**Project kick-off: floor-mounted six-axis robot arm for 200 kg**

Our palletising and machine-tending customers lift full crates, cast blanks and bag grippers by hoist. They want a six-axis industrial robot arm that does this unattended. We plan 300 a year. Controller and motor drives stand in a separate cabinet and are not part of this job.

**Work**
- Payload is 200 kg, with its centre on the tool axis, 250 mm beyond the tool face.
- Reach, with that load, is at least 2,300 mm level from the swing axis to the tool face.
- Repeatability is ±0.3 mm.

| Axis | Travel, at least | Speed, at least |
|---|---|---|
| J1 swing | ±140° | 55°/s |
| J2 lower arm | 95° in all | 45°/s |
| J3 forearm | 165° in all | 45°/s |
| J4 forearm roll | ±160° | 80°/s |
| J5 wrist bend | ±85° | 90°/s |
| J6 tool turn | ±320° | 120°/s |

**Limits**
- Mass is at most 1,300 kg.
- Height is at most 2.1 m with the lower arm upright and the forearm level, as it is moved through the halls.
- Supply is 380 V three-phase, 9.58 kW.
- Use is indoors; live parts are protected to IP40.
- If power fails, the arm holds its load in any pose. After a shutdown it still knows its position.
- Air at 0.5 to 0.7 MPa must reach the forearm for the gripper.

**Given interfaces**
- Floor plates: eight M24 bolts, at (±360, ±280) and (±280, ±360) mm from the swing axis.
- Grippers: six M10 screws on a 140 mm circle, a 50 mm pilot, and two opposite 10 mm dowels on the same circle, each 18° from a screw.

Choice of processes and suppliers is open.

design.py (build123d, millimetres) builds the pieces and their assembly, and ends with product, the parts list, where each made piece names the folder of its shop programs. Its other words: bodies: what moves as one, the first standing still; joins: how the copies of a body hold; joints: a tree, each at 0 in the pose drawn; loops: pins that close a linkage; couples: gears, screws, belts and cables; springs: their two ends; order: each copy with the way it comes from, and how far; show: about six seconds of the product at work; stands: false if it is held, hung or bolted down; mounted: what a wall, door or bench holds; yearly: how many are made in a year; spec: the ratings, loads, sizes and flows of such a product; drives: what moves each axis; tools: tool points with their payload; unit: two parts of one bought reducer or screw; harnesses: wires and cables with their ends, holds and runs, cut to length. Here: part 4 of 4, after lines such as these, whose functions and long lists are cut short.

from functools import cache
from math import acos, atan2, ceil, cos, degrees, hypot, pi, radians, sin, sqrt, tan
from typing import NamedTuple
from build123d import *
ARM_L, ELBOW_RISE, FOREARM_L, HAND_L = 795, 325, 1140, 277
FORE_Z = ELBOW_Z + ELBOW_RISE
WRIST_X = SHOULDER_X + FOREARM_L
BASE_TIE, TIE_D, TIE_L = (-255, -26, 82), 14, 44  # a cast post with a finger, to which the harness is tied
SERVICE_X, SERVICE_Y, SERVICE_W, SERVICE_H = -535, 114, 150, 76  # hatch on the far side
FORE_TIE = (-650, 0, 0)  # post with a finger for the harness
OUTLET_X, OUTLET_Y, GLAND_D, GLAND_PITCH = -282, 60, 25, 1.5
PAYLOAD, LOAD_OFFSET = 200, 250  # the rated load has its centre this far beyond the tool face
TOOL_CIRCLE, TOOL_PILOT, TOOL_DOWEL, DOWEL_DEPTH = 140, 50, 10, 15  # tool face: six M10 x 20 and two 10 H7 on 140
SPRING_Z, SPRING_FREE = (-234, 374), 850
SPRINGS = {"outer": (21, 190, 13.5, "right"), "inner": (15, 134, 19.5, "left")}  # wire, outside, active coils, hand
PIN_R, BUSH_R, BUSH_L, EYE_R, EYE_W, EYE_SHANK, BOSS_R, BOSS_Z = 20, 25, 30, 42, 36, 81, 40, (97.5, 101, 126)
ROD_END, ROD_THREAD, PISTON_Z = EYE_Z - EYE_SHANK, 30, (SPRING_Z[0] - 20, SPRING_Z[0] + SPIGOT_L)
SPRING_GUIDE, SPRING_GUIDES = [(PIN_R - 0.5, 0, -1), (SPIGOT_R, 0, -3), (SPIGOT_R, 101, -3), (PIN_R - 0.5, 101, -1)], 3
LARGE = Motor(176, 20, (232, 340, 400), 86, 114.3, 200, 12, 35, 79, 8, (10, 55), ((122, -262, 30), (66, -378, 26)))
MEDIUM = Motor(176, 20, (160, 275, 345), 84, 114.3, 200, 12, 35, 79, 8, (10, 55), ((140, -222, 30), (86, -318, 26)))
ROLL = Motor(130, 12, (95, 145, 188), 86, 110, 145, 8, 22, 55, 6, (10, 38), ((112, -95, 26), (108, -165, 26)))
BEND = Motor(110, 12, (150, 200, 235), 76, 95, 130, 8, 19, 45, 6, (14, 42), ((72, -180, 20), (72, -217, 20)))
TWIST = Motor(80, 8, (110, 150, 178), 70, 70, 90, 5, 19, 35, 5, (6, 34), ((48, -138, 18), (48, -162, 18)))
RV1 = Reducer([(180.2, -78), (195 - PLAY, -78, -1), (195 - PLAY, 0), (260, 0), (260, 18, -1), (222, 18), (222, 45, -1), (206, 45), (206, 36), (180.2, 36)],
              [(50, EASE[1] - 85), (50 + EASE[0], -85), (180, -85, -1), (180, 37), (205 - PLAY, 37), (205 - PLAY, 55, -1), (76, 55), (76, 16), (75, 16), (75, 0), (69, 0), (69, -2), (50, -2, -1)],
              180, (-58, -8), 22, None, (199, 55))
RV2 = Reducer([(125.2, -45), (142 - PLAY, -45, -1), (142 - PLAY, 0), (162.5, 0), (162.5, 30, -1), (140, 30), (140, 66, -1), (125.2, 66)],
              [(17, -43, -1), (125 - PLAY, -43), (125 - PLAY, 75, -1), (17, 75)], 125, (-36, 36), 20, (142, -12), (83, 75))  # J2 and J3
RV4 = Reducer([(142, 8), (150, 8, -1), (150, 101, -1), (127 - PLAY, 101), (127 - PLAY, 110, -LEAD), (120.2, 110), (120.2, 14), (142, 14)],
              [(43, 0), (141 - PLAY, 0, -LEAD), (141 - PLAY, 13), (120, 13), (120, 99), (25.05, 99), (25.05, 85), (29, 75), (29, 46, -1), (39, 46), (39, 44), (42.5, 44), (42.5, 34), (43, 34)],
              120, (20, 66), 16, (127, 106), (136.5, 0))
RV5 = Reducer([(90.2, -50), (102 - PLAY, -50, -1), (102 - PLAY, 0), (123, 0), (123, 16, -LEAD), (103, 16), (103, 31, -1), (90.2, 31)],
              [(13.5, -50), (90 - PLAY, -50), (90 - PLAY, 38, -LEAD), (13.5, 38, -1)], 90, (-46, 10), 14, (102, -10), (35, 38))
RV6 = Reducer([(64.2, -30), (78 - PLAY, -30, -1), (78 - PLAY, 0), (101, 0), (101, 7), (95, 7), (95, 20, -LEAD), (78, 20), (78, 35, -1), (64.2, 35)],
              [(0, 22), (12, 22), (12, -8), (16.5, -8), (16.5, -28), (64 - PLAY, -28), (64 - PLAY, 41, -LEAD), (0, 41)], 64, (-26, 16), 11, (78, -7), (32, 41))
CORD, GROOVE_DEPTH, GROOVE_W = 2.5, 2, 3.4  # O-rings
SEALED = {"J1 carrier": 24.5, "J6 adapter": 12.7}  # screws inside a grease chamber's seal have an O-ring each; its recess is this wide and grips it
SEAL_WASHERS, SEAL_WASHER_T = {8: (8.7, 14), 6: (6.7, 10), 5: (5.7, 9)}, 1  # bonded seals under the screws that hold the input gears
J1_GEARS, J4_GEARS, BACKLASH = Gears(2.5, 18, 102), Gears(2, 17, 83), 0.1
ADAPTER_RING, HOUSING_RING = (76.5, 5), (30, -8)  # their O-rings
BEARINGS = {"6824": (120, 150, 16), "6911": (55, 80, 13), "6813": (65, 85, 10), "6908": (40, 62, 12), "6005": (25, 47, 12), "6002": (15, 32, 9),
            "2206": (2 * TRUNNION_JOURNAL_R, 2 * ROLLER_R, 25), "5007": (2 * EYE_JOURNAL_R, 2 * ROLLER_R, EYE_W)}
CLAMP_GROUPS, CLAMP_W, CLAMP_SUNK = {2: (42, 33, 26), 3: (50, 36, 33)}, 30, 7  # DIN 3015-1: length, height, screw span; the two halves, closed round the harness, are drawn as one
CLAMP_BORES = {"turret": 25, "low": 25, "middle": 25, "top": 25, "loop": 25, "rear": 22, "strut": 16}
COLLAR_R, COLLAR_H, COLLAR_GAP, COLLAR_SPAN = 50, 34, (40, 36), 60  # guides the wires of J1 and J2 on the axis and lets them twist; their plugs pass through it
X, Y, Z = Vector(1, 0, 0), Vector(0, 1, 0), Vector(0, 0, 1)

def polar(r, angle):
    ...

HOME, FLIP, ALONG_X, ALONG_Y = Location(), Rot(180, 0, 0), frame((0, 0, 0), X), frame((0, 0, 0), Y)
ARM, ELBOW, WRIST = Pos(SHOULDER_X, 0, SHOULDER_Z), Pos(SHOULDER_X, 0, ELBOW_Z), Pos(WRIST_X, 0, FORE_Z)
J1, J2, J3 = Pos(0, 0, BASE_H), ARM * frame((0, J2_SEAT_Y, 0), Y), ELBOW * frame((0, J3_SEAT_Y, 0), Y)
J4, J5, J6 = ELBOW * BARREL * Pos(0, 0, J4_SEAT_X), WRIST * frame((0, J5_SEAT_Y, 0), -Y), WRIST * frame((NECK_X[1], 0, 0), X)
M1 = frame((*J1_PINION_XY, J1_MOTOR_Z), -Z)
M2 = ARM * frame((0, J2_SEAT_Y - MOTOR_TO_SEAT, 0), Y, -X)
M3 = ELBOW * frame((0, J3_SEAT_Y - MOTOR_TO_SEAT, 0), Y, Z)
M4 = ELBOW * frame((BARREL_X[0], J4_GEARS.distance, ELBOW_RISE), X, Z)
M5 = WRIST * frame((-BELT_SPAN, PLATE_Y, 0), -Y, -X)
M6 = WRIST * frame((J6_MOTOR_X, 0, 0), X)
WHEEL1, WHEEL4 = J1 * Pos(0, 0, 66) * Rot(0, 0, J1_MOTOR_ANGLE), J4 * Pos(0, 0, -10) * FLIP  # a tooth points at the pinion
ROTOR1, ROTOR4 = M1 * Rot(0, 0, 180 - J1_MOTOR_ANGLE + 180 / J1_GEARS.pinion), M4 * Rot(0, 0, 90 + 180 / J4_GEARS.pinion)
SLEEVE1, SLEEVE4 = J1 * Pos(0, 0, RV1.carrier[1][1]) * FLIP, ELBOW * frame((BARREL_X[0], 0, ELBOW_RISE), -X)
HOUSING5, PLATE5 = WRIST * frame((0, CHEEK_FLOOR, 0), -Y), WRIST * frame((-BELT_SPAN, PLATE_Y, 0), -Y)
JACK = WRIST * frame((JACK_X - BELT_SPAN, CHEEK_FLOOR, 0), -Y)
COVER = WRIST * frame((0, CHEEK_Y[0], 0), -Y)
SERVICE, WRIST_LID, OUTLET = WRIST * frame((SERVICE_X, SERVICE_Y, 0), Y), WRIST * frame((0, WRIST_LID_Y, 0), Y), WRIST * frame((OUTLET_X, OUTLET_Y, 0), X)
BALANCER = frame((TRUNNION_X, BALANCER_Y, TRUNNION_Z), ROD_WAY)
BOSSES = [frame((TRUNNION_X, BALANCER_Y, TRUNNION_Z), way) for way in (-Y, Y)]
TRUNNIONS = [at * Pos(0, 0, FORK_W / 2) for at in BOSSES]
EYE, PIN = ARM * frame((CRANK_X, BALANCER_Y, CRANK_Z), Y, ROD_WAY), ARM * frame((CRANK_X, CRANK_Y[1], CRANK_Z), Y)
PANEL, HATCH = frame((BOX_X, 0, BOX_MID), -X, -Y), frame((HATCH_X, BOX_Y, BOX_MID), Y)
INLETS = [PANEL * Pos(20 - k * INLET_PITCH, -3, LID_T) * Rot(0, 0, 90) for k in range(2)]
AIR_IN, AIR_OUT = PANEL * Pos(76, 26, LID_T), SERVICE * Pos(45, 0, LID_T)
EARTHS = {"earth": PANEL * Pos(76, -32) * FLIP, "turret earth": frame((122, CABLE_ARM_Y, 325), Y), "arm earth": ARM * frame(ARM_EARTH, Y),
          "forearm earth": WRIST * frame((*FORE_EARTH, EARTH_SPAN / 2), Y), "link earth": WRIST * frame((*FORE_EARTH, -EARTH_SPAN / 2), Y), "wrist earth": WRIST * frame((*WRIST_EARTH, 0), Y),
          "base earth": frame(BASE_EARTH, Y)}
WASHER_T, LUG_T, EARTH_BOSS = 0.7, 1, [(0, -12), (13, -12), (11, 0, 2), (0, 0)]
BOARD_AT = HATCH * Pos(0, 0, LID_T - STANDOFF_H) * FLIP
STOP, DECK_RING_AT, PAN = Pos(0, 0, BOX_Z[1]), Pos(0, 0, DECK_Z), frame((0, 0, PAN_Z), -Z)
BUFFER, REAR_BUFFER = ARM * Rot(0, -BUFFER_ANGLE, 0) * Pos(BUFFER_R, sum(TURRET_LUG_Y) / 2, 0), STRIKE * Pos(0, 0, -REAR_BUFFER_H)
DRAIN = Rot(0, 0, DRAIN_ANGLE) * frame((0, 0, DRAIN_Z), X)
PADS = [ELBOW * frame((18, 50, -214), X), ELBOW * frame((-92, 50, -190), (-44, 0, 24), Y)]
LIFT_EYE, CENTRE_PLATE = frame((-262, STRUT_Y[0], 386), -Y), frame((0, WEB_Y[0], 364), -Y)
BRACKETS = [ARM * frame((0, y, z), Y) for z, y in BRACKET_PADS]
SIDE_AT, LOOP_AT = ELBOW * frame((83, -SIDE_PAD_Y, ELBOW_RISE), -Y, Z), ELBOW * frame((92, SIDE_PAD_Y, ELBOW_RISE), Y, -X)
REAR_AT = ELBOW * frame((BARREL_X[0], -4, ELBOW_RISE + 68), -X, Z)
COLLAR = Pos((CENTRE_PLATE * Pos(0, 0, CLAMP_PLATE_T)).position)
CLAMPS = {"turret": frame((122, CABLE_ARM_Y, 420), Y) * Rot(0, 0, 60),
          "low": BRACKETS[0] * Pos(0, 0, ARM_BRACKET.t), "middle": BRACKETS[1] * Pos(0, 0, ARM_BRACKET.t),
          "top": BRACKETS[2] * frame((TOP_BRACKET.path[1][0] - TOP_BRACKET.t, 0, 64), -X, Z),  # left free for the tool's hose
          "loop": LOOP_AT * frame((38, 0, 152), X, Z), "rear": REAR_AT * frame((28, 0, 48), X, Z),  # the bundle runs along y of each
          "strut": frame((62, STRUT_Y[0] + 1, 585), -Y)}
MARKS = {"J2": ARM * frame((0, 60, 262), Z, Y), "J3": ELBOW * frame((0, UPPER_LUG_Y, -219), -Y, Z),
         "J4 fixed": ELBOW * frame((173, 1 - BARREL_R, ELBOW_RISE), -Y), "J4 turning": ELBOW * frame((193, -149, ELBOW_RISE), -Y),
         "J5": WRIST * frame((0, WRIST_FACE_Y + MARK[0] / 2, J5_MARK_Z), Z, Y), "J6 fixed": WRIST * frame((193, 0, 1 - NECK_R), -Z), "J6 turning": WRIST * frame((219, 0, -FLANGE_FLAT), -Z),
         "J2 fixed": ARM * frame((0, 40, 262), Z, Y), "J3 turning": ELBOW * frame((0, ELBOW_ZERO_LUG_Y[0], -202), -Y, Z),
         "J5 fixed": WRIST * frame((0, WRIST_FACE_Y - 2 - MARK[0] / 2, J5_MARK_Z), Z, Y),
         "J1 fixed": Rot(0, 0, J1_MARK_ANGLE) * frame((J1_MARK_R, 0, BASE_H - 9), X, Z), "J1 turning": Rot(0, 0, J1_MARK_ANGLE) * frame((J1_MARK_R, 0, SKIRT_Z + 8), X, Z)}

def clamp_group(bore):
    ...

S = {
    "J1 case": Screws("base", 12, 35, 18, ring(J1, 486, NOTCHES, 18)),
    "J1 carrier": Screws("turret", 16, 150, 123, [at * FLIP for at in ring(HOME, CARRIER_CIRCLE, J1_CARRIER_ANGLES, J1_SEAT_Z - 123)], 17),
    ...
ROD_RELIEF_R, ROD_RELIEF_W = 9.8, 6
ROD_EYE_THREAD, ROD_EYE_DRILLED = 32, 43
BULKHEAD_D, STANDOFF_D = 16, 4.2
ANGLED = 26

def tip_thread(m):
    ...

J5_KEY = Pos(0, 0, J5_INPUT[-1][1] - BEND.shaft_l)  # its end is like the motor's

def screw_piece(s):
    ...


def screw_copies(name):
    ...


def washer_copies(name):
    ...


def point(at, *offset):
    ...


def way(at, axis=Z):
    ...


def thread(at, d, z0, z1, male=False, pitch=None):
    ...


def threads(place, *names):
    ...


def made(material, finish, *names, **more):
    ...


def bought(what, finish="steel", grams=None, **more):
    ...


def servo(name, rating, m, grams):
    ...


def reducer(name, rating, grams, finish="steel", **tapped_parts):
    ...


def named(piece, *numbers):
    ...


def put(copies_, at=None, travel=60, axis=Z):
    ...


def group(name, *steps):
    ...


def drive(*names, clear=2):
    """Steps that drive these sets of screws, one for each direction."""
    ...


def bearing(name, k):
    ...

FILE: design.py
def unit(name, k=1):
    return [f"{name} reducer case-{k}", f"{name} reducer carrier-{k}", *named(f"{name} reducer main bearing", 2 * k - 1, 2 * k)]


def geared_motor(axis, motor, k, at, key, gear, washer):
    return group(f"{axis} motor", put([f"{motor}-{k}", f"{motor} rotor-{k}"]), put(key, at, 20, X), put(gear, at, 90), put(f"Seal washer {washer}", at, 40), *drive(f"{axis} tip"))


def hinge(name, on, at, axis=None, limits=None, moves=None):
    return {"name": name, "type": "hinge", "on": on, "moves": moves or name, "at": point(at), "axis": axis or way(at), **({"range": limits} if limits else {})}


RED, BLACK, AMBER = "#e01c1c paint", "#1e1e20 paint", "#d9822b plastic"
IRON, ALLOY, SHEET, GEAR_STEEL, SHAFT_STEEL, TUBE_STEEL = "ductile iron", "aluminium A356", "mild steel S235", "case-hardening steel 16MnCr5", "alloy steel 42CrMo4", "structural steel S355"
O_RINGS = {"J1 face": RV1.face_ring[0], "Arm face": RV2.face_ring[0], "J4 face": RV4.face_ring[0], "J5 face": RV5.face_ring[0], "J6 face": RV6.face_ring[0],
           "Arm spigot": RV2.spigot_ring[0] - 0.75, "J5 spigot": RV5.spigot_ring[0] - 0.75, "J6 spigot": RV6.spigot_ring[0] - 0.75, "J1 sleeve": 49.25, "J4 sleeve": 24.25,
           "J4 spigot": RV4.spigot_ring[0] - 0.75, "J6 motor": ADAPTER_RING[0] - 0.75, "J5 housing": HOUSING_RING[0] - 0.75, **{name: (ceil(d) - CORD) / 2 for name, d in SEALED.items()}}
BEARING_KINDS = {"2206": "sealed spherical roller bearing BS2-2206-2RS, 66 kN", "5007": "sealed double-row cylindrical roller bearing NNF 5007, 70 kN",
                 "6005": "sealed ball bearing 6005-2RS, greased for life"}  # the 6005 runs outside the lip seal, in the dry belt room
PIECES = {
    **made(IRON, BLACK, "Base"), **made(IRON, RED, "Turret", "Lower arm"), **made(ALLOY, RED, "Elbow housing", "Forearm", "Wrist body"), **made(ALLOY, BLACK, "Belt cover"),
    **made(SHAFT_STEEL, "blackened steel", "Tool flange", "Trunnion pin", "Crank pin"),
    **made(SHAFT_STEEL, "chrome", "Pull rod", threads=[thread(HOME, 24, ROD_END + ROD_THREAD, ROD_END + ROD_RELIEF_W, True)]),
    **made("steel C45", "blackened steel", "Rod eye", threads=[thread(ALONG_X, 24, -EYE_SHANK, ROD_EYE_THREAD - EYE_SHANK)]),
    **made(GEAR_STEEL, "steel", "J1 pinion", "J4 pinion", "J1 centre wheel", "J4 centre wheel"),
    **made("steel C45", "blackened steel", "J5 bearing housing", "Jack block", "Spring plate", "J4 cable sleeve"), **made(TUBE_STEEL, "blackened steel", "Stop block"),
    **made("aluminium 6061-T6", "aluminium", "J1 cable sleeve", "J6 motor adapter"), **made("aluminium 7075-T6", "aluminium", "Motor pulley", "Wrist pulley"),
    **made(TUBE_STEEL, BLACK, "Lifting eye", "Balancer tube", "Balancer head", "Balancer lid", "Balancer boss"), **made("spring steel", "blackened steel", "Outer spring", "Inner spring"),
    **made("TPU", AMBER, "Buffer arc", "Buffer", "Rear buffer", "Buffer pad", "Spring guide", "Drain ring"), **made("acetal (POM)", "black plastic", "Deck ring", "Cable collar"),
    **made(SHEET, BLACK, "Clamp plate", "Arm cable bracket", "Top cable bracket", "Elbow side bracket", "Elbow loop bracket", "Elbow rear bracket",
           "Base pan", "Connector plate", "Battery hatch", "Forearm hatch", "Wrist lid"),
    **made(SHEET, "zinc steel", "Motor plate", "Pulley cheek"), **made("stainless steel 304", "stainless steel", "Zero mark"), **made("FR4", "green plastic", "Battery board"),
    **servo("Large motor", "4.5 kW 28.6 Nm 1500 rpm, 2500 at most,", LARGE, 29000), **servo("J3 motor", "4.3 kW 27 Nm 1500 rpm, 2500 at most,", MEDIUM, 25500), **servo("J4 motor", "2.5 kW 8 Nm 3000 rpm flange 130", ROLL, 11000),
    **servo("J5 motor", "2.5 kW 8 Nm 3000 rpm flange 110", BEND, 9000), **servo("J6 motor", "1 kW 3.2 Nm 3000 rpm", TWIST, 3800),
    **reducer("J1", "hollow, 3900 Nm, 38:1, through-bolt carrier, sealed below, with a drain port", 95000, case=threads(J1, "drain pipe"), carrier=threads(J1, "J1 sleeve"), input=threads(J1, "J1 wheel")),
    **reducer("Arm", "325 across, 4900 Nm, 231:1", 57000, carrier=threads(J2, "J2 carrier")),
    **reducer("J4", "hollow, 1180 Nm, 39:1, ordered with its case blackened and tapped for a zero mark", 28000, "blackened steel", case=threads(J4, "J4 case", "J4 turning mark"), input=threads(J4, "J4 wheel")),
    **reducer("J5", "246 across, 1600 Nm, 160:1", 22000, carrier=threads(J5, "J5 carrier"), input=[thread(J5_KEY, 6, BEND.shaft_l, BEND.shaft_l - tip_thread(BEND))]),
    **reducer("J6", "202 across, 600 Nm, 135:1, with a grease outlet in its carrier", 8900, carrier=threads(J6, "J6 carrier", "J6 outlet")),
    **{f"Bearing {name} {race}": bought(f"BEARING {name}" if name == "6002" else BEARING_KINDS.get(name, f"ball bearing {name}") + f", {bore:g}x{outside}x{width}")
       for name, (bore, outside, width) in BEARINGS.items() for race in ("inner", "outer")},
    **{f"Seal washer M{d}": bought(f"bonded seal washer, steel and NBR, {bore}x{outside}x{SEAL_WASHER_T}", "zinc steel") for d, (bore, outside) in SEAL_WASHERS.items()},
    **{f"Lip seal {size[:2]}": bought(f"shaft lip seal DIN 3760 {size}", "black rubber", material="rubber FKM") for size in ("55x72x8", "48x62x8", "40x55x8", "25x40x7", "30x42x7")},
    **{f"{name} O-ring": bought(f"ORING {2 * r - CORD:g}x{CORD}", "black rubber", material="rubber NBR") for name, r in O_RINGS.items()},
    **{screw_piece(s): bought(f"ISO4762 M{s.d}x{s.length}", "zinc steel") for s in S.values() if s.kind == "Screw"},
    "Grease plug": bought("ISO7380 M10x10", "zinc steel"), "Jack screw": bought("ISO4017 M6x40", "zinc steel"), "Nut M6": bought("ISO4032 M6", "zinc steel"), "Button screw": bought("ISO7380 M6x16", "zinc steel"),
    "Grease fitting": bought("grease nipple M10 with cap", "zinc steel", 40, threads=[thread(HOME, 10, 0, -10, True)]),
    "Large key": bought("parallel key DIN 6885 A 10x8x45"), "Small key": bought("parallel key DIN 6885 A 6x6x28"), "Circlip": bought("circlip DIN 472 47x1.75", "blackened steel", material="spring steel", flexible=True),
    "Guide pin": bought("ISO2338 16x60"), "Set screw": bought("ISO4026 M6x10", "blackened steel"), **{f"Screw {size}": bought(f"ISO4762 {size}", "blackened steel") for size in ("M5x35", "M16x45")},
    **{name: bought(what, "blackened steel", material="spring steel", flexible=True) for name, what in (("Pin circlip", "circlip DIN 471 35x1.5"), ("Snap ring", "snap ring circlip SW 62x1.5"))},
    "Hard washer": bought("hardened washer EN 14399-6 M12, 13x24x3", "zinc steel"), "Cover lock washer": bought("serrated lock washer DIN 6798 A 5.3", "zinc steel"),
    "Slot washer": bought("ISO7089 M8", "zinc steel"),
    "Drain pipe": bought("grease extension piece M10, 100 long", "zinc steel", 170, threads=[thread(HOME, 10, 0, -10, True), *threads(S["drain pipe"].seats[0], "J1 outlet")]),
    "Belt": bought("toothed belt HTD 936-8M-20", "black rubber", 105, material="rubber CR"),
    "Guide strip": bought("PTFE-bronze piston guide strip 1.5 x 10, cut to 595", "brown plastic", material="PTFE", flexible=True), "Rod bush": bought("bronze bush 40x50x30", "bronze", material="sintered bronze"),
    **{f"Cable clamp {bore}": bought(f"two-part cable clamp DIN 3015-1 group {clamp_group(bore)}, {bore} mm", "black plastic", 30, material="PP") for bore in CLAMP_BORES.values()},
    "Cable gland": bought("cable gland M25x1.5 with split insert", "black plastic", 25, material="PA6", threads=[thread(HOME, GLAND_D, 0, -9, True, GLAND_PITCH)]),
    **{name: bought(f"push-in {kind} for 8 mm air hose, M16x1", "chrome", grams, threads=[thread(HOME, BULKHEAD_D, 0, -20, True, 1)])
       for name, kind, grams in (("Air bulkhead", "bulkhead union", 30), ("Air swivel", "rotary bulkhead union", 70))},
    "Bulkhead nut": bought("bulkhead nut M16x1", "chrome", 6, threads=[thread(HOME, BULKHEAD_D, 0, 5, False, 1)]),
    "Earth lock washer": bought("serrated lock washer DIN 6798 A 6.4", "zinc steel"),
    "Base socket": bought("heavy-duty connector size 16B, bulkhead housing; 40-pin insert 16 A 500 V for power, 72-pin insert for signals", "grey paint", 260), "Standoff": bought("STANDOFF M3x10", "zinc steel"),
}

J1_RINGS, J6_RINGS = [named(f"{name} O-ring", *range(1, len(S[name].seats) + 1)) for name in SEALED]
GUIDE_RINGS = named("Spring guide", *range(1, SPRING_GUIDES + 1))
CLAMP_COPIES = {name: f"Cable clamp {bore}-{list(CLAMP_BORES.values())[:k].count(bore)}" for k, (name, bore) in enumerate(CLAMP_BORES.items(), 1)}
BODIES = {
    "base": ["Base-1"],
    "turret": ["Turret-1", "J1 reducer carrier-1", "J1 face O-ring-1", "J1 cable sleeve-1", *named("J1 sleeve O-ring", 1, 2), *named("Bearing 6824 outer", 1, 2), "Bearing 6911 outer-1",
               *named("Lip seal 55", 1, 2), *named("Large motor", 1, 2), "Arm reducer case-1", *named("Arm reducer main bearing", 1, 2), "Arm spigot O-ring-1", *named("Trunnion pin", 1, 2),
               "Buffer-1", "Rear buffer-1", "Lifting eye-1", "Clamp plate-1", "Cable collar-1", "Deck ring-1", "Cable clamp 25-1", "Cable clamp 16-1", *named("Zero mark", 8, 12),
               *named("Guide pin", 1, 2), *named("Bearing 2206 inner", 1, 2), "Earth lock washer-2", *J1_RINGS],
    "lower arm": ["Lower arm-1", *named("Arm reducer carrier", 1, 2), *named("Arm face O-ring", 1, 2), "Crank pin-1", "Pin circlip-1", "Bearing 5007 inner-1", "Buffer arc-1", *named("Buffer pad", 1, 2),
                  *named("Arm cable bracket", 1, 2), "Top cable bracket-1", *named("Cable clamp 25", 2, 3, 4), *named("Zero mark", 1, 2), "Earth lock washer-3"],
    "elbow": ["Elbow housing-1", "Arm reducer case-2", *named("Arm reducer main bearing", 3, 4), "Arm spigot O-ring-2", "J3 motor-1", "Lip seal 55-3", "J4 motor-1", "Lip seal 40-1",
              "J4 reducer carrier-1", "J4 face O-ring-1", "J4 cable sleeve-1", "J4 sleeve O-ring-1", *named("Bearing 6813 outer", 1, 2), "Bearing 6908 outer-1",
              "Elbow side bracket-1", "Elbow loop bracket-1", "Elbow rear bracket-1", "Cable clamp 25-5", "Cable clamp 22-1", *named("Zero mark", 3, 9)],
    "forearm": ["Forearm-1", "J4 reducer case-1", *named("J4 reducer main bearing", 1, 2), *named("Zero mark", 4, 10), "Belt cover-1", "J5 motor-1", "Motor plate-1", "Jack block-1", "Nut M6-1", "Belt-1",
                "J5 reducer carrier-1", "J5 face O-ring-1", "J5 bearing housing-1", "Bearing 6005 outer-1", "Circlip-1", "Lip seal 25-1", "Forearm hatch-1", "Cable gland-1",
                "Air bulkhead-1", "Bulkhead nut-2", "J5 housing O-ring-1", "J4 spigot O-ring-1", "Lip seal 48-1", *named("Earth lock washer", 4, 5)],
    "wrist": ["Wrist body-1", "J5 reducer case-1", *named("J5 reducer main bearing", 1, 2), "J5 spigot O-ring-1", "J6 motor-1", "J6 motor adapter-1", "Lip seal 30-1", "J6 reducer case-1",
              *named("J6 reducer main bearing", 1, 2), "J6 spigot O-ring-1", "J6 motor O-ring-1", "Bearing 6002 outer-1", "Earth lock washer-6", "Wrist lid-1", "Cable gland-2", *named("Zero mark", 5, 6), *J6_RINGS],
    "flange": ["Tool flange-1", "J6 reducer carrier-1", "J6 face O-ring-1", "Zero mark-7"],
    "balancer": ["Balancer tube-1", "Balancer head-1", "Balancer lid-1", *named("Balancer boss", 1, 2), *named("Bearing 2206 outer", 1, 2), "Rod bush-1", "Outer spring-1", "Inner spring-1"],
    "rod": ["Pull rod-1", "Spring plate-1", "Guide strip-1", *GUIDE_RINGS, "Rod eye-1", *named("Snap ring", 1, 2), "Bearing 5007 outer-1"],
    "J1 centre gear": ["J1 reducer input gear-1", "J1 centre wheel-1", *named("Bearing 6824 inner", 1, 2)],
    "J1 rotor": ["Large motor rotor-1", "Large key-1", "J1 pinion-1", "Bearing 6911 inner-1", "Seal washer M8-1"],
    "J2 rotor": ["Large motor rotor-2", "Large key-2", "Arm reducer input gear-1", "Seal washer M8-2"],
    "J3 rotor": ["J3 motor rotor-1", "Large key-3", "Arm reducer input gear-2", "Seal washer M8-3"],
    "J4 centre gear": ["J4 reducer input gear-1", "J4 centre wheel-1", *named("Bearing 6813 inner", 1, 2)],
    "J4 rotor": ["J4 motor rotor-1", "Small key-1", "J4 pinion-1", "Bearing 6908 inner-1", "Seal washer M6-1"],
    "J5 rotor": ["J5 motor rotor-1", "Small key-2", "Motor pulley-1", "Pulley cheek-1"],
    "J5 input": ["J5 reducer input gear-1", "Small key-3", "Wrist pulley-1", "Pulley cheek-2", "Bearing 6005 inner-1", "Bearing 6002 inner-1"],
    "J6 rotor": ["J6 motor rotor-1", "Small key-4", "J6 reducer input gear-1", "Seal washer M5-1"],
}
for _name, _set in S.items():
    BODIES[_set.body] += screw_copies(_name) + washer_copies(_name)

# Two bearings are met blind, where no anvil reaches. Each has one ring pressed on the bench, and the other slides: the upper 6824 is pressed on
# J1's gear and slides into the turret; the 6002 is pressed into the wrist, and the tip of J5's gear slides into it.
# Rings, seals and pins are drawn at their nominal size, without the oversize that grips. The centre gears' other outer rings are H7 push fits, each pair
# between two shoulders, and pinions and pivot pins are j6 push fits in their inner rings, so that they draw out; all stand here as pressed
PRESSED = {
    "Base-1": ["Drain ring-1"], "Turret-1": named("Lip seal 55", 1, 2), "J1 reducer carrier-1": ["Bearing 6824 outer-1", *named("Guide pin", 1, 2)],
    "J1 reducer input gear-1": named("Bearing 6824 inner", 1, 2), "J1 pinion-1": ["Bearing 6911 inner-1"],
    "Elbow housing-1": ["Bearing 6813 outer-1", "Lip seal 55-3", "Lip seal 40-1"], "J4 reducer carrier-1": ["Bearing 6813 outer-2"],
    "J4 reducer input gear-1": named("Bearing 6813 inner", 1, 2), "J4 pinion-1": ["Bearing 6908 inner-1"],
    "J5 bearing housing-1": ["Lip seal 25-1"], "J6 motor adapter-1": ["Lip seal 30-1"], "Forearm-1": ["Lip seal 48-1"],
    "Wrist body-1": ["Bearing 6002 outer-1"],
    "Battery hatch-1": named("Standoff", 1, 2, 3, 4),
    "Balancer head-1": ["Rod bush-1"], "Pull rod-1": GUIDE_RINGS, "Rod eye-1": ["Bearing 5007 outer-1"], "Crank pin-1": ["Bearing 5007 inner-1"],
    **{f"{host}-{k}": [f"Bearing 2206 {race}-{k}"] for host, race in (("Balancer boss", "outer"), ("Trunnion pin", "inner")) for k in (1, 2)},
}

# The base stands by its feet on an open assembly stand until the pan closes it.
ORDER = [
    put("Base-1"), put("Stop block-1", STOP), *drive("stop", "gauge"),
    group("J1 sleeve", put("J1 cable sleeve-1"), put("J1 sleeve O-ring-1", SLEEVE1, 230, -Z), put("J1 sleeve O-ring-2", SLEEVE1, 40, -Z)),
    group("J1 reducer", put(unit("J1")), put("@J1 sleeve", SLEEVE1, 230), *drive("J1 sleeve")), put("@J1 reducer", J1, 120), *drive("J1 case"), *drive("drain pipe", clear=100), put("Drain ring-1", DRAIN, 40), *drive("J1 outlet", clear=100),
    put("J1 face O-ring-1", J1), put(named("Guide pin", 1, 2), J1, 30),
    group("J1 centre gear", put("J1 reducer input gear-1"), put("J1 centre wheel-1", J1), *drive("J1 wheel"), put(bearing("6824", 1), J1, 30, -Z), put(bearing("6824", 2), J1, 30)),
    put("@J1 centre gear", J1, 80),
    group("turret", put("Turret-1"), put(bearing("6911", 1), M1, 130), put("Lip seal 55-1", M1, 30, -Z), put("Lip seal 55-2", M2, 30, -Z), *drive("J1 plugs", "J1 vent", "J2 plugs"), put(J1_RINGS, J1, 30, -Z)),
    put("@turret", J1, 120), *drive("J1 carrier"),
    {"put": ["Deck ring-1"], "path": [[0, 0, 12], [0, 400, 0]]}, *[put(screw, HOME, 30) for screw in screw_copies("deck ring")],
    group("centre clamp", put("Clamp plate-1"), put("Cable collar-1", CENTRE_PLATE, 20), *drive("centre clamp")),
    {"put": ["@centre clamp"], "path": [[0, -12, 0], [66, 0, 0], [0, -320, 0]]}, *drive("centre plate", clear=300), *drive("fittings"),
    put("Lifting eye-1", LIFT_EYE, 20), *drive("lift eye"), put("Buffer-1", BUFFER, 30), put("Rear buffer-1", REAR_BUFFER, 30), *drive("buffer", "rear buffer"),
    group("J2 reducer", put(unit("Arm", 1)), put("Arm spigot O-ring-1", J2, 50, -Z), put("Arm face O-ring-1", J2, 20)), put("@J2 reducer", J2, 120), *drive("J2 case"),
    group("lower arm", put("Lower arm-1"), put("Buffer arc-1", ARM, 30, X), *drive("arc"), put("Buffer pad-1", PADS[0], 20), put("Buffer pad-2", PADS[1], 20), *drive("pads"),
          put("Zero mark-1", MARKS["J2"], 10), put("Zero mark-2", MARKS["J3"], 10), *drive("J2 mark", "J3 mark", "arm outlets")),
    put("@lower arm", J2, 30), *drive("J2 carrier"),
    geared_motor("J2", "Large motor", 2, M2, "Large key-2", "Arm reducer input gear-1", "M8-2"), put("@J2 motor", M2, 150, -Z), *drive("J2 motor"),
    group("rod", put("Pull rod-1"), put("Spring plate-1", BALANCER, 720), put("Guide strip-1", BALANCER, 30, -Z), *[put(guide, BALANCER, 700) for guide in GUIDE_RINGS]),
    group("rod eye", put("Rod eye-1"), put(bearing("5007", 1), EYE, 40), put("Snap ring-1", EYE, 20), put("Snap ring-2", EYE, 20, -Z)),
    group("balancer", put("Balancer tube-1"), put("Balancer head-1", BALANCER), put("Balancer boss-1", BOSSES[0], 30), put("Balancer boss-2", BOSSES[1], 30),
          put(bearing("2206", 1), BOSSES[0], 30), put(bearing("2206", 2), BOSSES[1], 30), put("Rod bush-1", BALANCER, 700, -Z), put(["Outer spring-1", "Inner spring-1"], BALANCER, 700, -Z),
          put("@rod", BALANCER, 760, -Z), put("@rod eye", BALANCER, 50), *drive("eye lock"),  # a press holds the rod in until the eye is locked
          put("Balancer lid-1", BALANCER, 30, -Z), *drive("balancer lid", "lid plug", "tube plug")),
    put("@balancer", HOME, 400), put("Trunnion pin-1", TRUNNIONS[0], 70), put("Trunnion pin-2", TRUNNIONS[1], 70), *drive("trunnions"), put("Crank pin-1", PIN, 100), *drive("pin", "pin plug"),
    put("Pin circlip-1", PIN, 20, -Z),
    geared_motor("J1", "Large motor", 1, ROTOR1, "Large key-1", "J1 pinion-1", "M8-1"), put("@J1 motor", M1, 230, -Z), *drive("J1 motor"),
    group("J3 reducer", put(unit("Arm", 2)), put("Arm spigot O-ring-2", J3, 50, -Z), put("Arm face O-ring-2", J3, 20)),
    group("J4 centre gear", put("J4 reducer input gear-1"), put("J4 centre wheel-1", WHEEL4), *drive("J4 wheel"), put(bearing("6813", 1), J4, 30, -Z), put(bearing("6813", 2), J4, 30)),
    group("J4 reducer", put(unit("J4")), put("J4 face O-ring-1", J4, 20, -Z), put("J4 spigot O-ring-1", J4, 20)),
    group("J4 sleeve", put("J4 cable sleeve-1"), put("J4 sleeve O-ring-1", SLEEVE4, 290, -Z)),
    geared_motor("J3", "J3 motor", 1, M3, "Large key-3", "Arm reducer input gear-2", "M8-3"), geared_motor("J4", "J4 motor", 1, ROTOR4, "Small key-1", "J4 pinion-1", "M6-1"),
    group("elbow", put("Elbow housing-1"), put("Lip seal 55-3", M3, 30, -Z), put("Lip seal 40-1", M4, 30, -Z), put(bearing("6908", 1), M4, 80), *drive("J3 plugs", "J4 plugs"),
          put("@J3 reducer", J3, 110), *drive("J3 case"), put("@J4 centre gear", J4, 70), put("@J4 reducer", J4, 70), *drive("J4 carrier"),
          put("@J4 sleeve", SLEEVE4, 295), *drive("J4 sleeve"),
          put("@J3 motor", M3, 150, -Z), *drive("J3 motor"), put("@J4 motor", M4, 170, -Z), *drive("J4 motor")),
    put("@elbow", J3, 130, -Z), *drive("J3 carrier"),
    group("forearm", put("Forearm-1"), put("Lip seal 48-1", J4, 30, -Z)), put("@forearm", J4, 40), *[put(copy, J4, 120) for copy in washer_copies("J4 case") + screw_copies("J4 case")],
    geared_motor("J6", "J6 motor", 1, M6, "Small key-4", "J6 reducer input gear-1", "M5-1"),  # the gear enters the seal from behind, its cone first
    group("J6 drive", put("J6 motor adapter-1"), put("Lip seal 30-1", M6, 20), put("J6 motor O-ring-1", M6, 20, -Z), put("@J6 motor", M6, 80, -Z), *drive("J6 motor"), put(J6_RINGS, M6, 20, -Z)),
    group("J6 reducer", put(unit("J6")), put("J6 spigot O-ring-1", J6, 40, -Z), put("J6 face O-ring-1", J6, 20)),
    group("J5 reducer", put(unit("J5")), put("J5 spigot O-ring-1", J5, 60, -Z), put("J5 face O-ring-1", J5, 20)),
    group("wrist", put("Wrist body-1"), put("@J6 drive", J6, 250), *drive("J6 adapter"), put("@J6 reducer", J6), *drive("J6 case"), put("Tool flange-1", J6), *drive("J6 carrier", "J6 outlet"),
          put(bearing("6002", 1), J5, 100), put("@J5 reducer", J5, 90), *drive("J5 case", "J5 plugs", "J6 plugs")),
    put("@wrist", J5, 30, -Z), *drive("J5 carrier"),
    group("J5 input", put("J5 bearing housing-1"), put("Lip seal 25-1", J5), put("J5 reducer input gear-1", J5, 180), put(bearing("6005", 1), J5, 70),
          put("Circlip-1", J5), put("Small key-3", J5, 20, X), put("J5 housing O-ring-1", J5, 110, -Z)),
    put("@J5 input", J5, 210), *drive("J5 housing", clear=80), put("Wrist pulley-1", J5),
    group("J5 motor", put("Motor plate-1"), put(["J5 motor-1", "J5 motor rotor-1"], M5, 60, -Z), *drive("J5 motor"), put("Small key-2", M5, 20, X), put("Motor pulley-1", M5)),
    put("@J5 motor", M5, 260), *drive("J5 plate"), put("Belt-1", M5, 40), put(named("Pulley cheek", 1, 2), M5, 20), *drive("J5 tip", "J5 input tip"),
    group("jack", put("Jack screw-1"), put("Nut M6-1", JACK, 40, -X), put("Jack block-1", JACK, 40, -X)), put("@jack", JACK, 80), *drive("jack block"),
    *[step for k, name in list(enumerate(MARKS, 1))[2:] for step in (put(f"Zero mark-{k}", MARKS[name], 10), *drive(f"{name} mark"))],
    put([*named("Arm cable bracket", 1, 2), "Top cable bracket-1"], BRACKETS[0], 20), *drive("brackets", "top bracket"),
    put("Elbow side bracket-1", SIDE_AT, 20), put("Elbow loop bracket-1", LOOP_AT, 20), put("Elbow rear bracket-1", REAR_AT, 20), *drive("side bracket", "loop bracket", "rear bracket"),
    put("Cable gland-1", OUTLET, 20), put("Cable gland-2", WRIST_LID, 20),
    put(named("Earth lock washer", *range(2, len(EARTHS) + 1)), ALONG_Y, 40),  # the two harnesses are laid now, with pan, plate, hatches and lid all off
    *[step for name, copy in CLAMP_COPIES.items() for step in (put(copy, CLAMPS[name], 20), *drive(f"{name} clamp"))],
    *drive(*list(EARTHS)[1:]),
    group("connector plate", put("Connector plate-1"), put(named("Base socket", 1, 2), PANEL, 30), *drive("inlets"), put("Earth lock washer-1", EARTHS["earth"], 10), *drive("earth"), put("Nut M6-2", PANEL, 10),
          put("Air swivel-1", PANEL, 30), put("Bulkhead nut-1", PANEL, 30, -Z)),
    put("@connector plate", PANEL, 30), *drive("panel"),
    group("battery", put("Battery hatch-1"), put(named("Standoff", 1, 2, 3, 4), HATCH, 20), put("Battery board-1", BOARD_AT, 20), *drive("board")), put("@battery", HATCH, 40), *drive("hatch"),
    group("forearm hatch", put("Forearm hatch-1"), put("Air bulkhead-1", SERVICE, 30), put("Bulkhead nut-2", SERVICE, 30, -Z)), put("@forearm hatch", SERVICE, 30), *drive("service"),
    {"put": ["Wrist lid-1"], "path": [[0, 18, 0], [-120, 0, 0]]}, *drive("wrist lid"), put("Base pan-1", PAN, 20), *drive("pan"),
    put("Belt cover-1", COVER), *drive("cover", "cover plugs"),
]

# Supplies, all but the air and the cells' 3.6 V from the cabinet through the two sockets on the base:
#   motor phases, 380 V from one drive an axis: J1 to J3 9.5 A, J4 and J5 5.5 A, J6 2.4 A; loose fine-stranded wires in sleeves, with an earth wire each
#   brakes, 24 V from each drive's brake output, 1 A (J1 to J3) or 0.6 A, beside the phases; the cabinet's stop relay cuts drives and brakes
#   encoders, 5 V 0.15 A and a data pair from each drive, which also reports winding temperature; 3.6 V from the battery board keeps the turn counts;
#     loose wires and a thin screened data pair, whose screen has a pin of its own in every plug and is earthed at the drive and in the encoder
#   earth, from the power socket's leading contact to each motor (and through J3's and J4's to the elbow), and in 2.5 mm2 to a screw on connector plate, base, turret, lower arm, forearm and wrist;
#     serrated washers bond pan, forearm hatch and wrist lid
#   the cabinet's breaker and each drive's overload and temperature trip guard motors and cables; diodes and resistors guard the cells
#   air, 0.5 to 0.7 MPa, from the base to the union on the forearm
# Twist, counted on the stretch along the axis alone: in J1 160 degrees on 0.4 m (to J1 and J2) and on the sleeve's 0.226 m (to the arm), in J4 180 on 0.6 m.
# That is 710 degrees a metre at most; the loose wires bear 940 and the 2.4 mm data pairs 750. The air hose passes J1 outside the bundle and turns in the base's rotary union.
AMPS = (9.5, 9.5, 9.5, 5.5, 5.5, 2.4)
MOTORS = [("Large motor-1", LARGE, M1, "M23 6", "M17 8"), ("Large motor-2", LARGE, M2, "M23 6", "M17 8"), ("J3 motor-1", MEDIUM, M3, "M23 6", "M17 8"),
          ("J4 motor-1", ROLL, M4, "M17 6", "M12 8"), ("J5 motor-1", BEND, M5, "M17 6", "M12 8"), ("J6 motor-1", TWIST, M6, "Mini-Fit 2x3", "Micro-Fit 2x4")]
# Contacts of U, V, W, earth, brake + and brake -. The round plugs have 5 + PE inserts, whose earth contact leads and is bonded to the shell; in the M23 it stands in place 3.
POWER_PINS = {"M23 6": (1, 2, 6, "PE", 4, 5), "M17 6": (1, 2, 3, "PE", 4, 5), "Mini-Fit 2x3": (1, 2, 3, 4, 5, 6)}
EARTH_WIRE = "2.5 mm2 flex 600 V green-yellow"


def motor_ends(j):
    copy, m, at, *plugs_ = MOTORS[j - 1]
    return {end: {"on": copy, "by": plug, "at": point(at, x, -ANGLED * (m is ROLL), z), "out": way(at, -Y if m is ROLL else X), "row": way(at, X if m is ROLL else Y), "keyed": "coded insert and axis label",
                  "fitted_in_place": m is TWIST}  # J6's crimped contacts pass the two glands and then click into their housings
            for end, (x, z, _), plug in zip((f"m{j}", f"e{j}"), m.sockets, plugs_)}


def link_ends(out, mates):
    """The two plug pairs under the forearm's hatch, at which the wrist's loop is changed."""
    return {end: {"on": "Forearm-1", "by": plug, "at": point(WRIST, SERVICE_X + 15, *polar(81, angle)), "out": out, "row": [0, *polar(1, angle + 90)], "mates": f"{mates}.{end}"}
            for end, angle, plug in zip(("power link", "signal link"), (-38, -58), MOTORS[-1][3:])}


def earth_ends(outs):
    return {name: {"on": screw_copies(name)[0], "by": "ring M6", "at": point(EARTHS[name], 0, 0, WASHER_T), "out": out, "row": way(EARTHS[name])} for name, out in outs.items()}


def motor_wires(j, start, end, first=0):
    size, amps, brake = (2.5, AMPS[j - 1], 1) if j < 4 else (1.0, AMPS[j - 1], 0.6)
    cores = [(f"U{j}", size, "brown", amps), (f"V{j}", size, "black", amps), (f"W{j}", size, "grey", amps), ("PE", size, "green-yellow", 0), (f"BRAKE{j}+", 0.5, "white", brake), (f"BRAKE{j}-", 0.5, "blue", brake)]
    pins = POWER_PINS[MOTORS[j - 1][3]]
    return [[net, "star.1" if (net, start) == ("PE", "power") else f"{start}.{first + k}", f"{end}.{pins[k - 1]}", f"{mm2} mm2 flex 600 V {colour}", a] for k, (net, mm2, colour, a) in enumerate(cores, 1)]


def encoder_wires(j, start, end, first=0):
    cores = [(1, f"5V_{j}", "red", 0.15), (2, f"0V_{j}", "black", 0.15), (5, f"BAT{j}", "orange", 0.001), (6, "GND", "white", 0.001)]
    return [[net, f"{start}.{first + k}", f"{end}.{k}", f"AWG24 flex {colour}", a] for k, net, colour, a in cores]


def encoder_pair(j, start, end, first=0):
    cores = [(3, f"SD{j}+", "blue", 0.02), (4, f"SD{j}-", "violet", 0.02), (7, f"SCREEN{j}", "screen", 0)]
    return {"kind": "2x0.14 screened twisted pair robot cable, ETFE", "d": 2.4, "from": start, "to": end, "cores": [[net, str(first + k), str(k), colour, a] for k, net, colour, a in cores]}


def arm_harness():
    ends = {name: {"on": "Connector plate-1", "drawn": f"Base socket-{k + 1}", "by": f"heavy-duty {pins}", "amps": amps, "keyed": "coding pins", "fitted_in_place": True, "at": point(INLETS[k], 0, 0, -14), "out": [1, 0, 0]}
            for k, (name, pins, amps) in enumerate((("power", 40, 16), ("signal", 72, 10)))}
    ends["star"] = {"by": "splice", "at": point(PANEL, 50, -25, -96), "along": [1, 0, 0]}
    ends["battery"] = {"board": "Battery board-1", "ref": "J1"}
    earths = earth_ends({"earth": [0, 0, 1], "turret earth": [1, 0, 0], "arm earth": [0, 0, -1], "forearm earth": [1, 0, 0], "base earth": [-1, 0, 0]})
    ends |= earths | link_ends([-1, 0, 0], "Wrist")
    cables = [{"kind": "PU air hose", "d": 8, "from": "air in", "to": "air out"}]
    wires = [["PE", "power.PE", "star.1", EARTH_WIRE]] + [["PE", "star.1", f"{name}.1", EARTH_WIRE] for name in earths]
    for name, at, union in (("air in", AIR_IN, "Air swivel-1"), ("air out", AIR_OUT, "Air bulkhead-1")):
        ends[name] = {"on": union, "by": "fitting", "at": point(at, 0, 0, -20), "out": way(at, -Z)}
    for j in range(1, 7):
        power, signal, first = (f"m{j}", f"e{j}", 7 * (j - 1)) if j < 6 else ("power link", "signal link", 7 * (j - 1))
        ends |= motor_ends(j) if j < 6 else {}
        wires += motor_wires(j, "power", power, 6 * (j - 1)) + encoder_wires(j, "signal", signal, first)
        cables.append(encoder_pair(j, "signal", signal, first))
        wires += [[f"BAT{j}", f"battery.{2 * j - 1}", f"signal.{first + 5}", "AWG26 orange", 0.001], ["GND", f"battery.{2 * j}", f"signal.{first + 6}", "AWG26 white", 0.001]]
    holds = {name: {"by": copy, "after": copy, "at": point(CLAMPS[name], 0, 0, CLAMP_GROUPS[clamp_group(CLAMP_BORES[name])][1] / 2), "along": way(CLAMPS[name], Y)} for name, copy in CLAMP_COPIES.items() if name != "top"}
    holds |= {"base": {"tie": "Base-1", "at": point(Pos(BASE_TIE), 26, 21.5, 0), "along": [1, 0, 0]},
              "side": {"tie": "Elbow side bracket-1", "at": point(SIDE_AT, 47, 50.5, 33), "along": [0, 0, -1]},
              "fore": {"tie": "Forearm-1", "at": point(WRIST * Pos(FORE_TIE), 26, 16.3, 0), "along": [1, 0, 0]}}
    bare = [["air in", 1140, [-290, -66, 105], [-200, -55, 70], [-90, -25, 62], [-28, 0, 130], [-28, 2, 290], [-22, 60, 362], [-10, 170, 364], [0, 305, 365], "turret"],
            ["battery", 130, "signal"], ["earth", 125, "star"], ["base earth", 105, "star"], ["star", 105, "base"],
            ["fore", 170, "m5"], ["fore", 175, "e5"], ["fore", 190, [990, 35, FORE_Z + 10], "air out"], ["fore", 125, "power link"], ["fore", 135, "signal link"], ["fore", 140, "forearm earth"],
            ["turret", 260, [215, 362, 400], [205, 350, 335], "turret earth"], ["low", 150, "arm earth"]]
    tied = [["power", 210, "base"], ["signal", 220, "base"]]
    sleeved = [["base", 1030, [-150, -70, 40], [-70, -160, 30], [50, -150, 30], [55, -70, 45], [10, -25, 120], [0, -22, 300], point(COLLAR, 0, -COLLAR_GAP[1] / 2, 0), [25, -36, 480], "strut"],
               ["strut", 285, [120, -80, 680], [180, -125, 710], "m1"], ["strut", 445, [70, -120, 660], [100, -290, 620], "m2"],
               ["base", 945, [-110, 18, 42], [-25, 16, 62], [0, 14, 140], [2, 18, 290], [8, 65, 365], [15, 170, 368], [25, 300, 372], "turret"],
               ["turret", 575, [290, 385, 500], [390, 375, 640], "low", 376, "middle", 715, [350, 365, 1370], [400, 355, 1540], "loop"],
               ["loop", 280, [400, 290, 1815], [320, 245, 1840], "m4"], ["loop", 410, [410, 255, 1825], [355, 140, 1845], "rear"],
               ["strut", 335, [100, -80, 720], [110, -120, 810], "e1"], ["strut", 600, [80, -120, 680], [150, -330, 660], [200, -460, 610], "e2"],
               ["loop", 340, [385, 300, 1810], [260, 250, 1835], "e4"], ["side", 375, [395, -340, 1660], "e3"],
               ["rear", 245, [385, -130, 1835], "side"], ["side", 255, "m3"],
               ["rear", 955, [320, -75, 1835], [250, -90, 1800], [230, -45, 1745], [295, -3, FORE_Z], [400, 0, FORE_Z], [700, 0, FORE_Z], "fore"]]
    runs = bare + [{"via": via, "cover": "ties"} for via in tied] + [{"via": via, "cover": "sleeve"} for via in sleeved]
    return {"name": "Arm", "after": "Earth lock washer-7", "ends": ends, "holds": holds, "runs": runs, "wires": wires, "cables": cables}

def wrist_harness():
    ends = link_ends([1, 0, 0], "Arm") | motor_ends(6) | earth_ends({"link earth": [1, 0, 0], "wrist earth": [0.6, 0, 0.8]})
    ends["wrist earth"]["fitted_in_place"] = True  # crimped once the wire has passed the glands
    holds = {"outlet": {"by": "Cable gland-1", "at": point(OUTLET, 0, 0, 14), "along": [1, 0, 0], "after": "Cable gland-1"},
             "wrist": {"by": "Cable gland-2", "at": point(WRIST_LID, 0, 0, 14), "along": [0, -1, 0], "after": "Cable gland-2"},
             "fork": {"at": point(WRIST, OUTLET_X - 140, OUTLET_Y, -8), "along": [1, 0, 0]}}
    runs = [["power link", 105, "fork"], ["signal link", 122, "fork"], ["link earth", 182, "fork"], ["wrist", 74, "m6"], ["wrist", 79, "e6"], ["wrist", 90, "wrist earth"],
            {"via": ["fork", 158, "outlet", 440, [1330, 100, FORE_Z], [1400, 215, FORE_Z], [1480, 235, FORE_Z], "wrist"], "cover": "sleeve"}]
    return {"name": "Wrist", "after": "Earth lock washer-7", "ends": ends, "holds": holds, "runs": runs,
            "wires": motor_wires(6, "power link", "m6") + encoder_wires(6, "signal link", "e6") + [["PE", "link earth.1", "wrist earth.1", EARTH_WIRE]], "cables": [encoder_pair(6, "signal link", "e6")]}


ACROSS = [0, -1, 0]
product = {
    "name": "Six-axis industrial robot, 200 kg",
    "yearly": 300,
    "pieces": PIECES,
    "bodies": BODIES,
    "joins": [[copy, host, "press"] for host, pressed in PRESSED.items() for copy in pressed]
    + [[copy, "Balancer tube-1", "weld"] for copy in ("Balancer head-1", *named("Balancer boss", 1, 2))]  # MAG seams all round
    + [["Bearing 6911 outer-1", "Turret-1", "glue"], ["Bearing 6908 outer-1", "Elbow housing-1", "glue"]],  # set in retaining compound on a mandrel that the motor's spigot bore centres, so that they stand in line with its shaft
    "joints": [
        hinge("J1", "base", J1, limits=[-160, 160], moves="turret"), hinge("J2", "turret", J2, ACROSS, [-73, 35], "lower arm"), hinge("J3", "lower arm", J3, ACROSS, [-80, 105], "elbow"),
        hinge("J4", "elbow", J4, limits=[-180, 180], moves="forearm"), hinge("J5", "forearm", J5, ACROSS, [-95, 95], "wrist"), hinge("J6", "wrist", J6, limits=[-360, 360], moves="flange"),
        hinge("balancer", "turret", BALANCER, ACROSS), {"name": "rod", "type": "slide", "on": "balancer", "moves": "rod", "at": point(BALANCER, 0, 0, SPRING_Z[1]), "axis": way(BALANCER)},
        hinge("J1 centre gear", "turret", WHEEL1), hinge("J1 rotor", "turret", M1, [0, 0, 1]), hinge("J2 rotor", "turret", M2, ACROSS), hinge("J3 rotor", "elbow", M3, ACROSS),
        hinge("J4 centre gear", "elbow", J4), hinge("J4 rotor", "elbow", M4), hinge("J5 input", "forearm", HOUSING5), hinge("J5 rotor", "forearm", M5), hinge("J6 rotor", "wrist", M6),
    ],
    "loops": [{"between": ["rod", "lower arm"], "at": point(EYE), "axis": ACROSS}],
    "springs": [{"copy": f"{which.title()} spring-1", "from": ["rod", point(BALANCER, 0, 0, SPRING_Z[0])], "to": ["balancer", point(BALANCER, 0, 0, SPRING_Z[1])]} for which in SPRINGS],
    "couples": [
        {"follows": "J1 centre gear", "drive": "J1", "ratio": -38, "between": ["J1 reducer input gear-1", "J1 reducer carrier-1"], "unit": True},
        {"follows": "J1 rotor", "drive": "J1 centre gear", "ratio": -J1_GEARS.wheel / J1_GEARS.pinion, "between": ["J1 pinion-1", "J1 centre wheel-1"]},
        {"follows": "J2 rotor", "drive": "J2", "ratio": 231, "between": ["Arm reducer input gear-1", "Arm reducer carrier-1"], "unit": True},
        {"follows": "J3 rotor", "drive": "J3", "ratio": -231, "between": ["Arm reducer input gear-2", "Arm reducer carrier-2"], "unit": True},
        {"follows": "J4 centre gear", "drive": "J4", "ratio": -39, "between": ["J4 reducer input gear-1", "J4 reducer case-1"], "unit": True},
        {"follows": "J4 rotor", "drive": "J4 centre gear", "ratio": -J4_GEARS.wheel / J4_GEARS.pinion, "between": ["J4 pinion-1", "J4 centre wheel-1"]},
        {"follows": "J5 input", "drive": "J5", "ratio": -160, "between": ["J5 reducer input gear-1", "J5 reducer case-1"], "unit": True},
        {"follows": "J5 rotor", "drive": "J5 input", "between": ["Motor pulley-1", "Wrist pulley-1"], "belt": "Belt-1"},
        {"follows": "J6 rotor", "drive": "J6", "ratio": 135, "between": ["J6 reducer input gear-1", "J6 reducer carrier-1"], "unit": True},
    ],
    # Rated: motor torque x ratio x 0.85 (0.82 with a spur or belt stage). Peak: three times that. Neither is more than the reducer bears.
    # With the rated load, whose centre lies 250 beyond the tool face, gravity asks at most 1080 N m of J4 and J5, 4570 of J3 and, after the balancer, 4800 of J2.
    "drives": [{"joint": f"J{j}", "by": [copy, copy.replace("motor", "motor rotor")], "rated": rated, "peak": peak, "speed": speed, "brake": True}
               for j, ((copy, *_), (rated, peak, speed)) in enumerate(zip(MOTORS, [(3900, 9500, 63), (4900, 12000, 52), (4900, 12000, 52), (1180, 2950, 94), (1160, 3480, 101), (360, 1050, 133)]), 1)],
    "tools": [{"on": "Tool flange-1", "at": [WRIST_X + HAND_L, 0, FORE_Z], "payload_kg": PAYLOAD}],
    "harnesses": [arm_harness(), wrist_harness()],
    "order": ORDER,
    "show": [{"move": {"J1": -50, "J2": -40, "J3": 5, "J5": -55}, "seconds": 1.4},
             {"move": {"J2": -5, "J3": 15, "J5": -95}, "seconds": 0.9},
             {"move": {"J1": 45, "J2": -35, "J3": -10, "J5": -45, "J6": 180}, "seconds": 1.8},
             {"move": {"J1": 10, "J2": 20, "J3": 10, "J4": 100, "J5": 50}, "seconds": 1.3},
             {"move": {"J1": 0, "J2": 0, "J3": 0, "J4": 0, "J5": 0, "J6": 0}, "seconds": 1.5}],
    "stands": False,
    "mounted": ["Base-1"],
    "spec": {"grams": 1106000, "volts": 380, "watts": 9580, "ip": 40, "mates": [["Tool flange-1", f"PCD {TOOL_CIRCLE}"]],
             "loads": [{"on": "Tool flange-1", "newtons": 1960, "way": [0, 0, -1], "at": [WRIST_X + HAND_L + LOAD_OFFSET, 0, FORE_Z]}]},
}
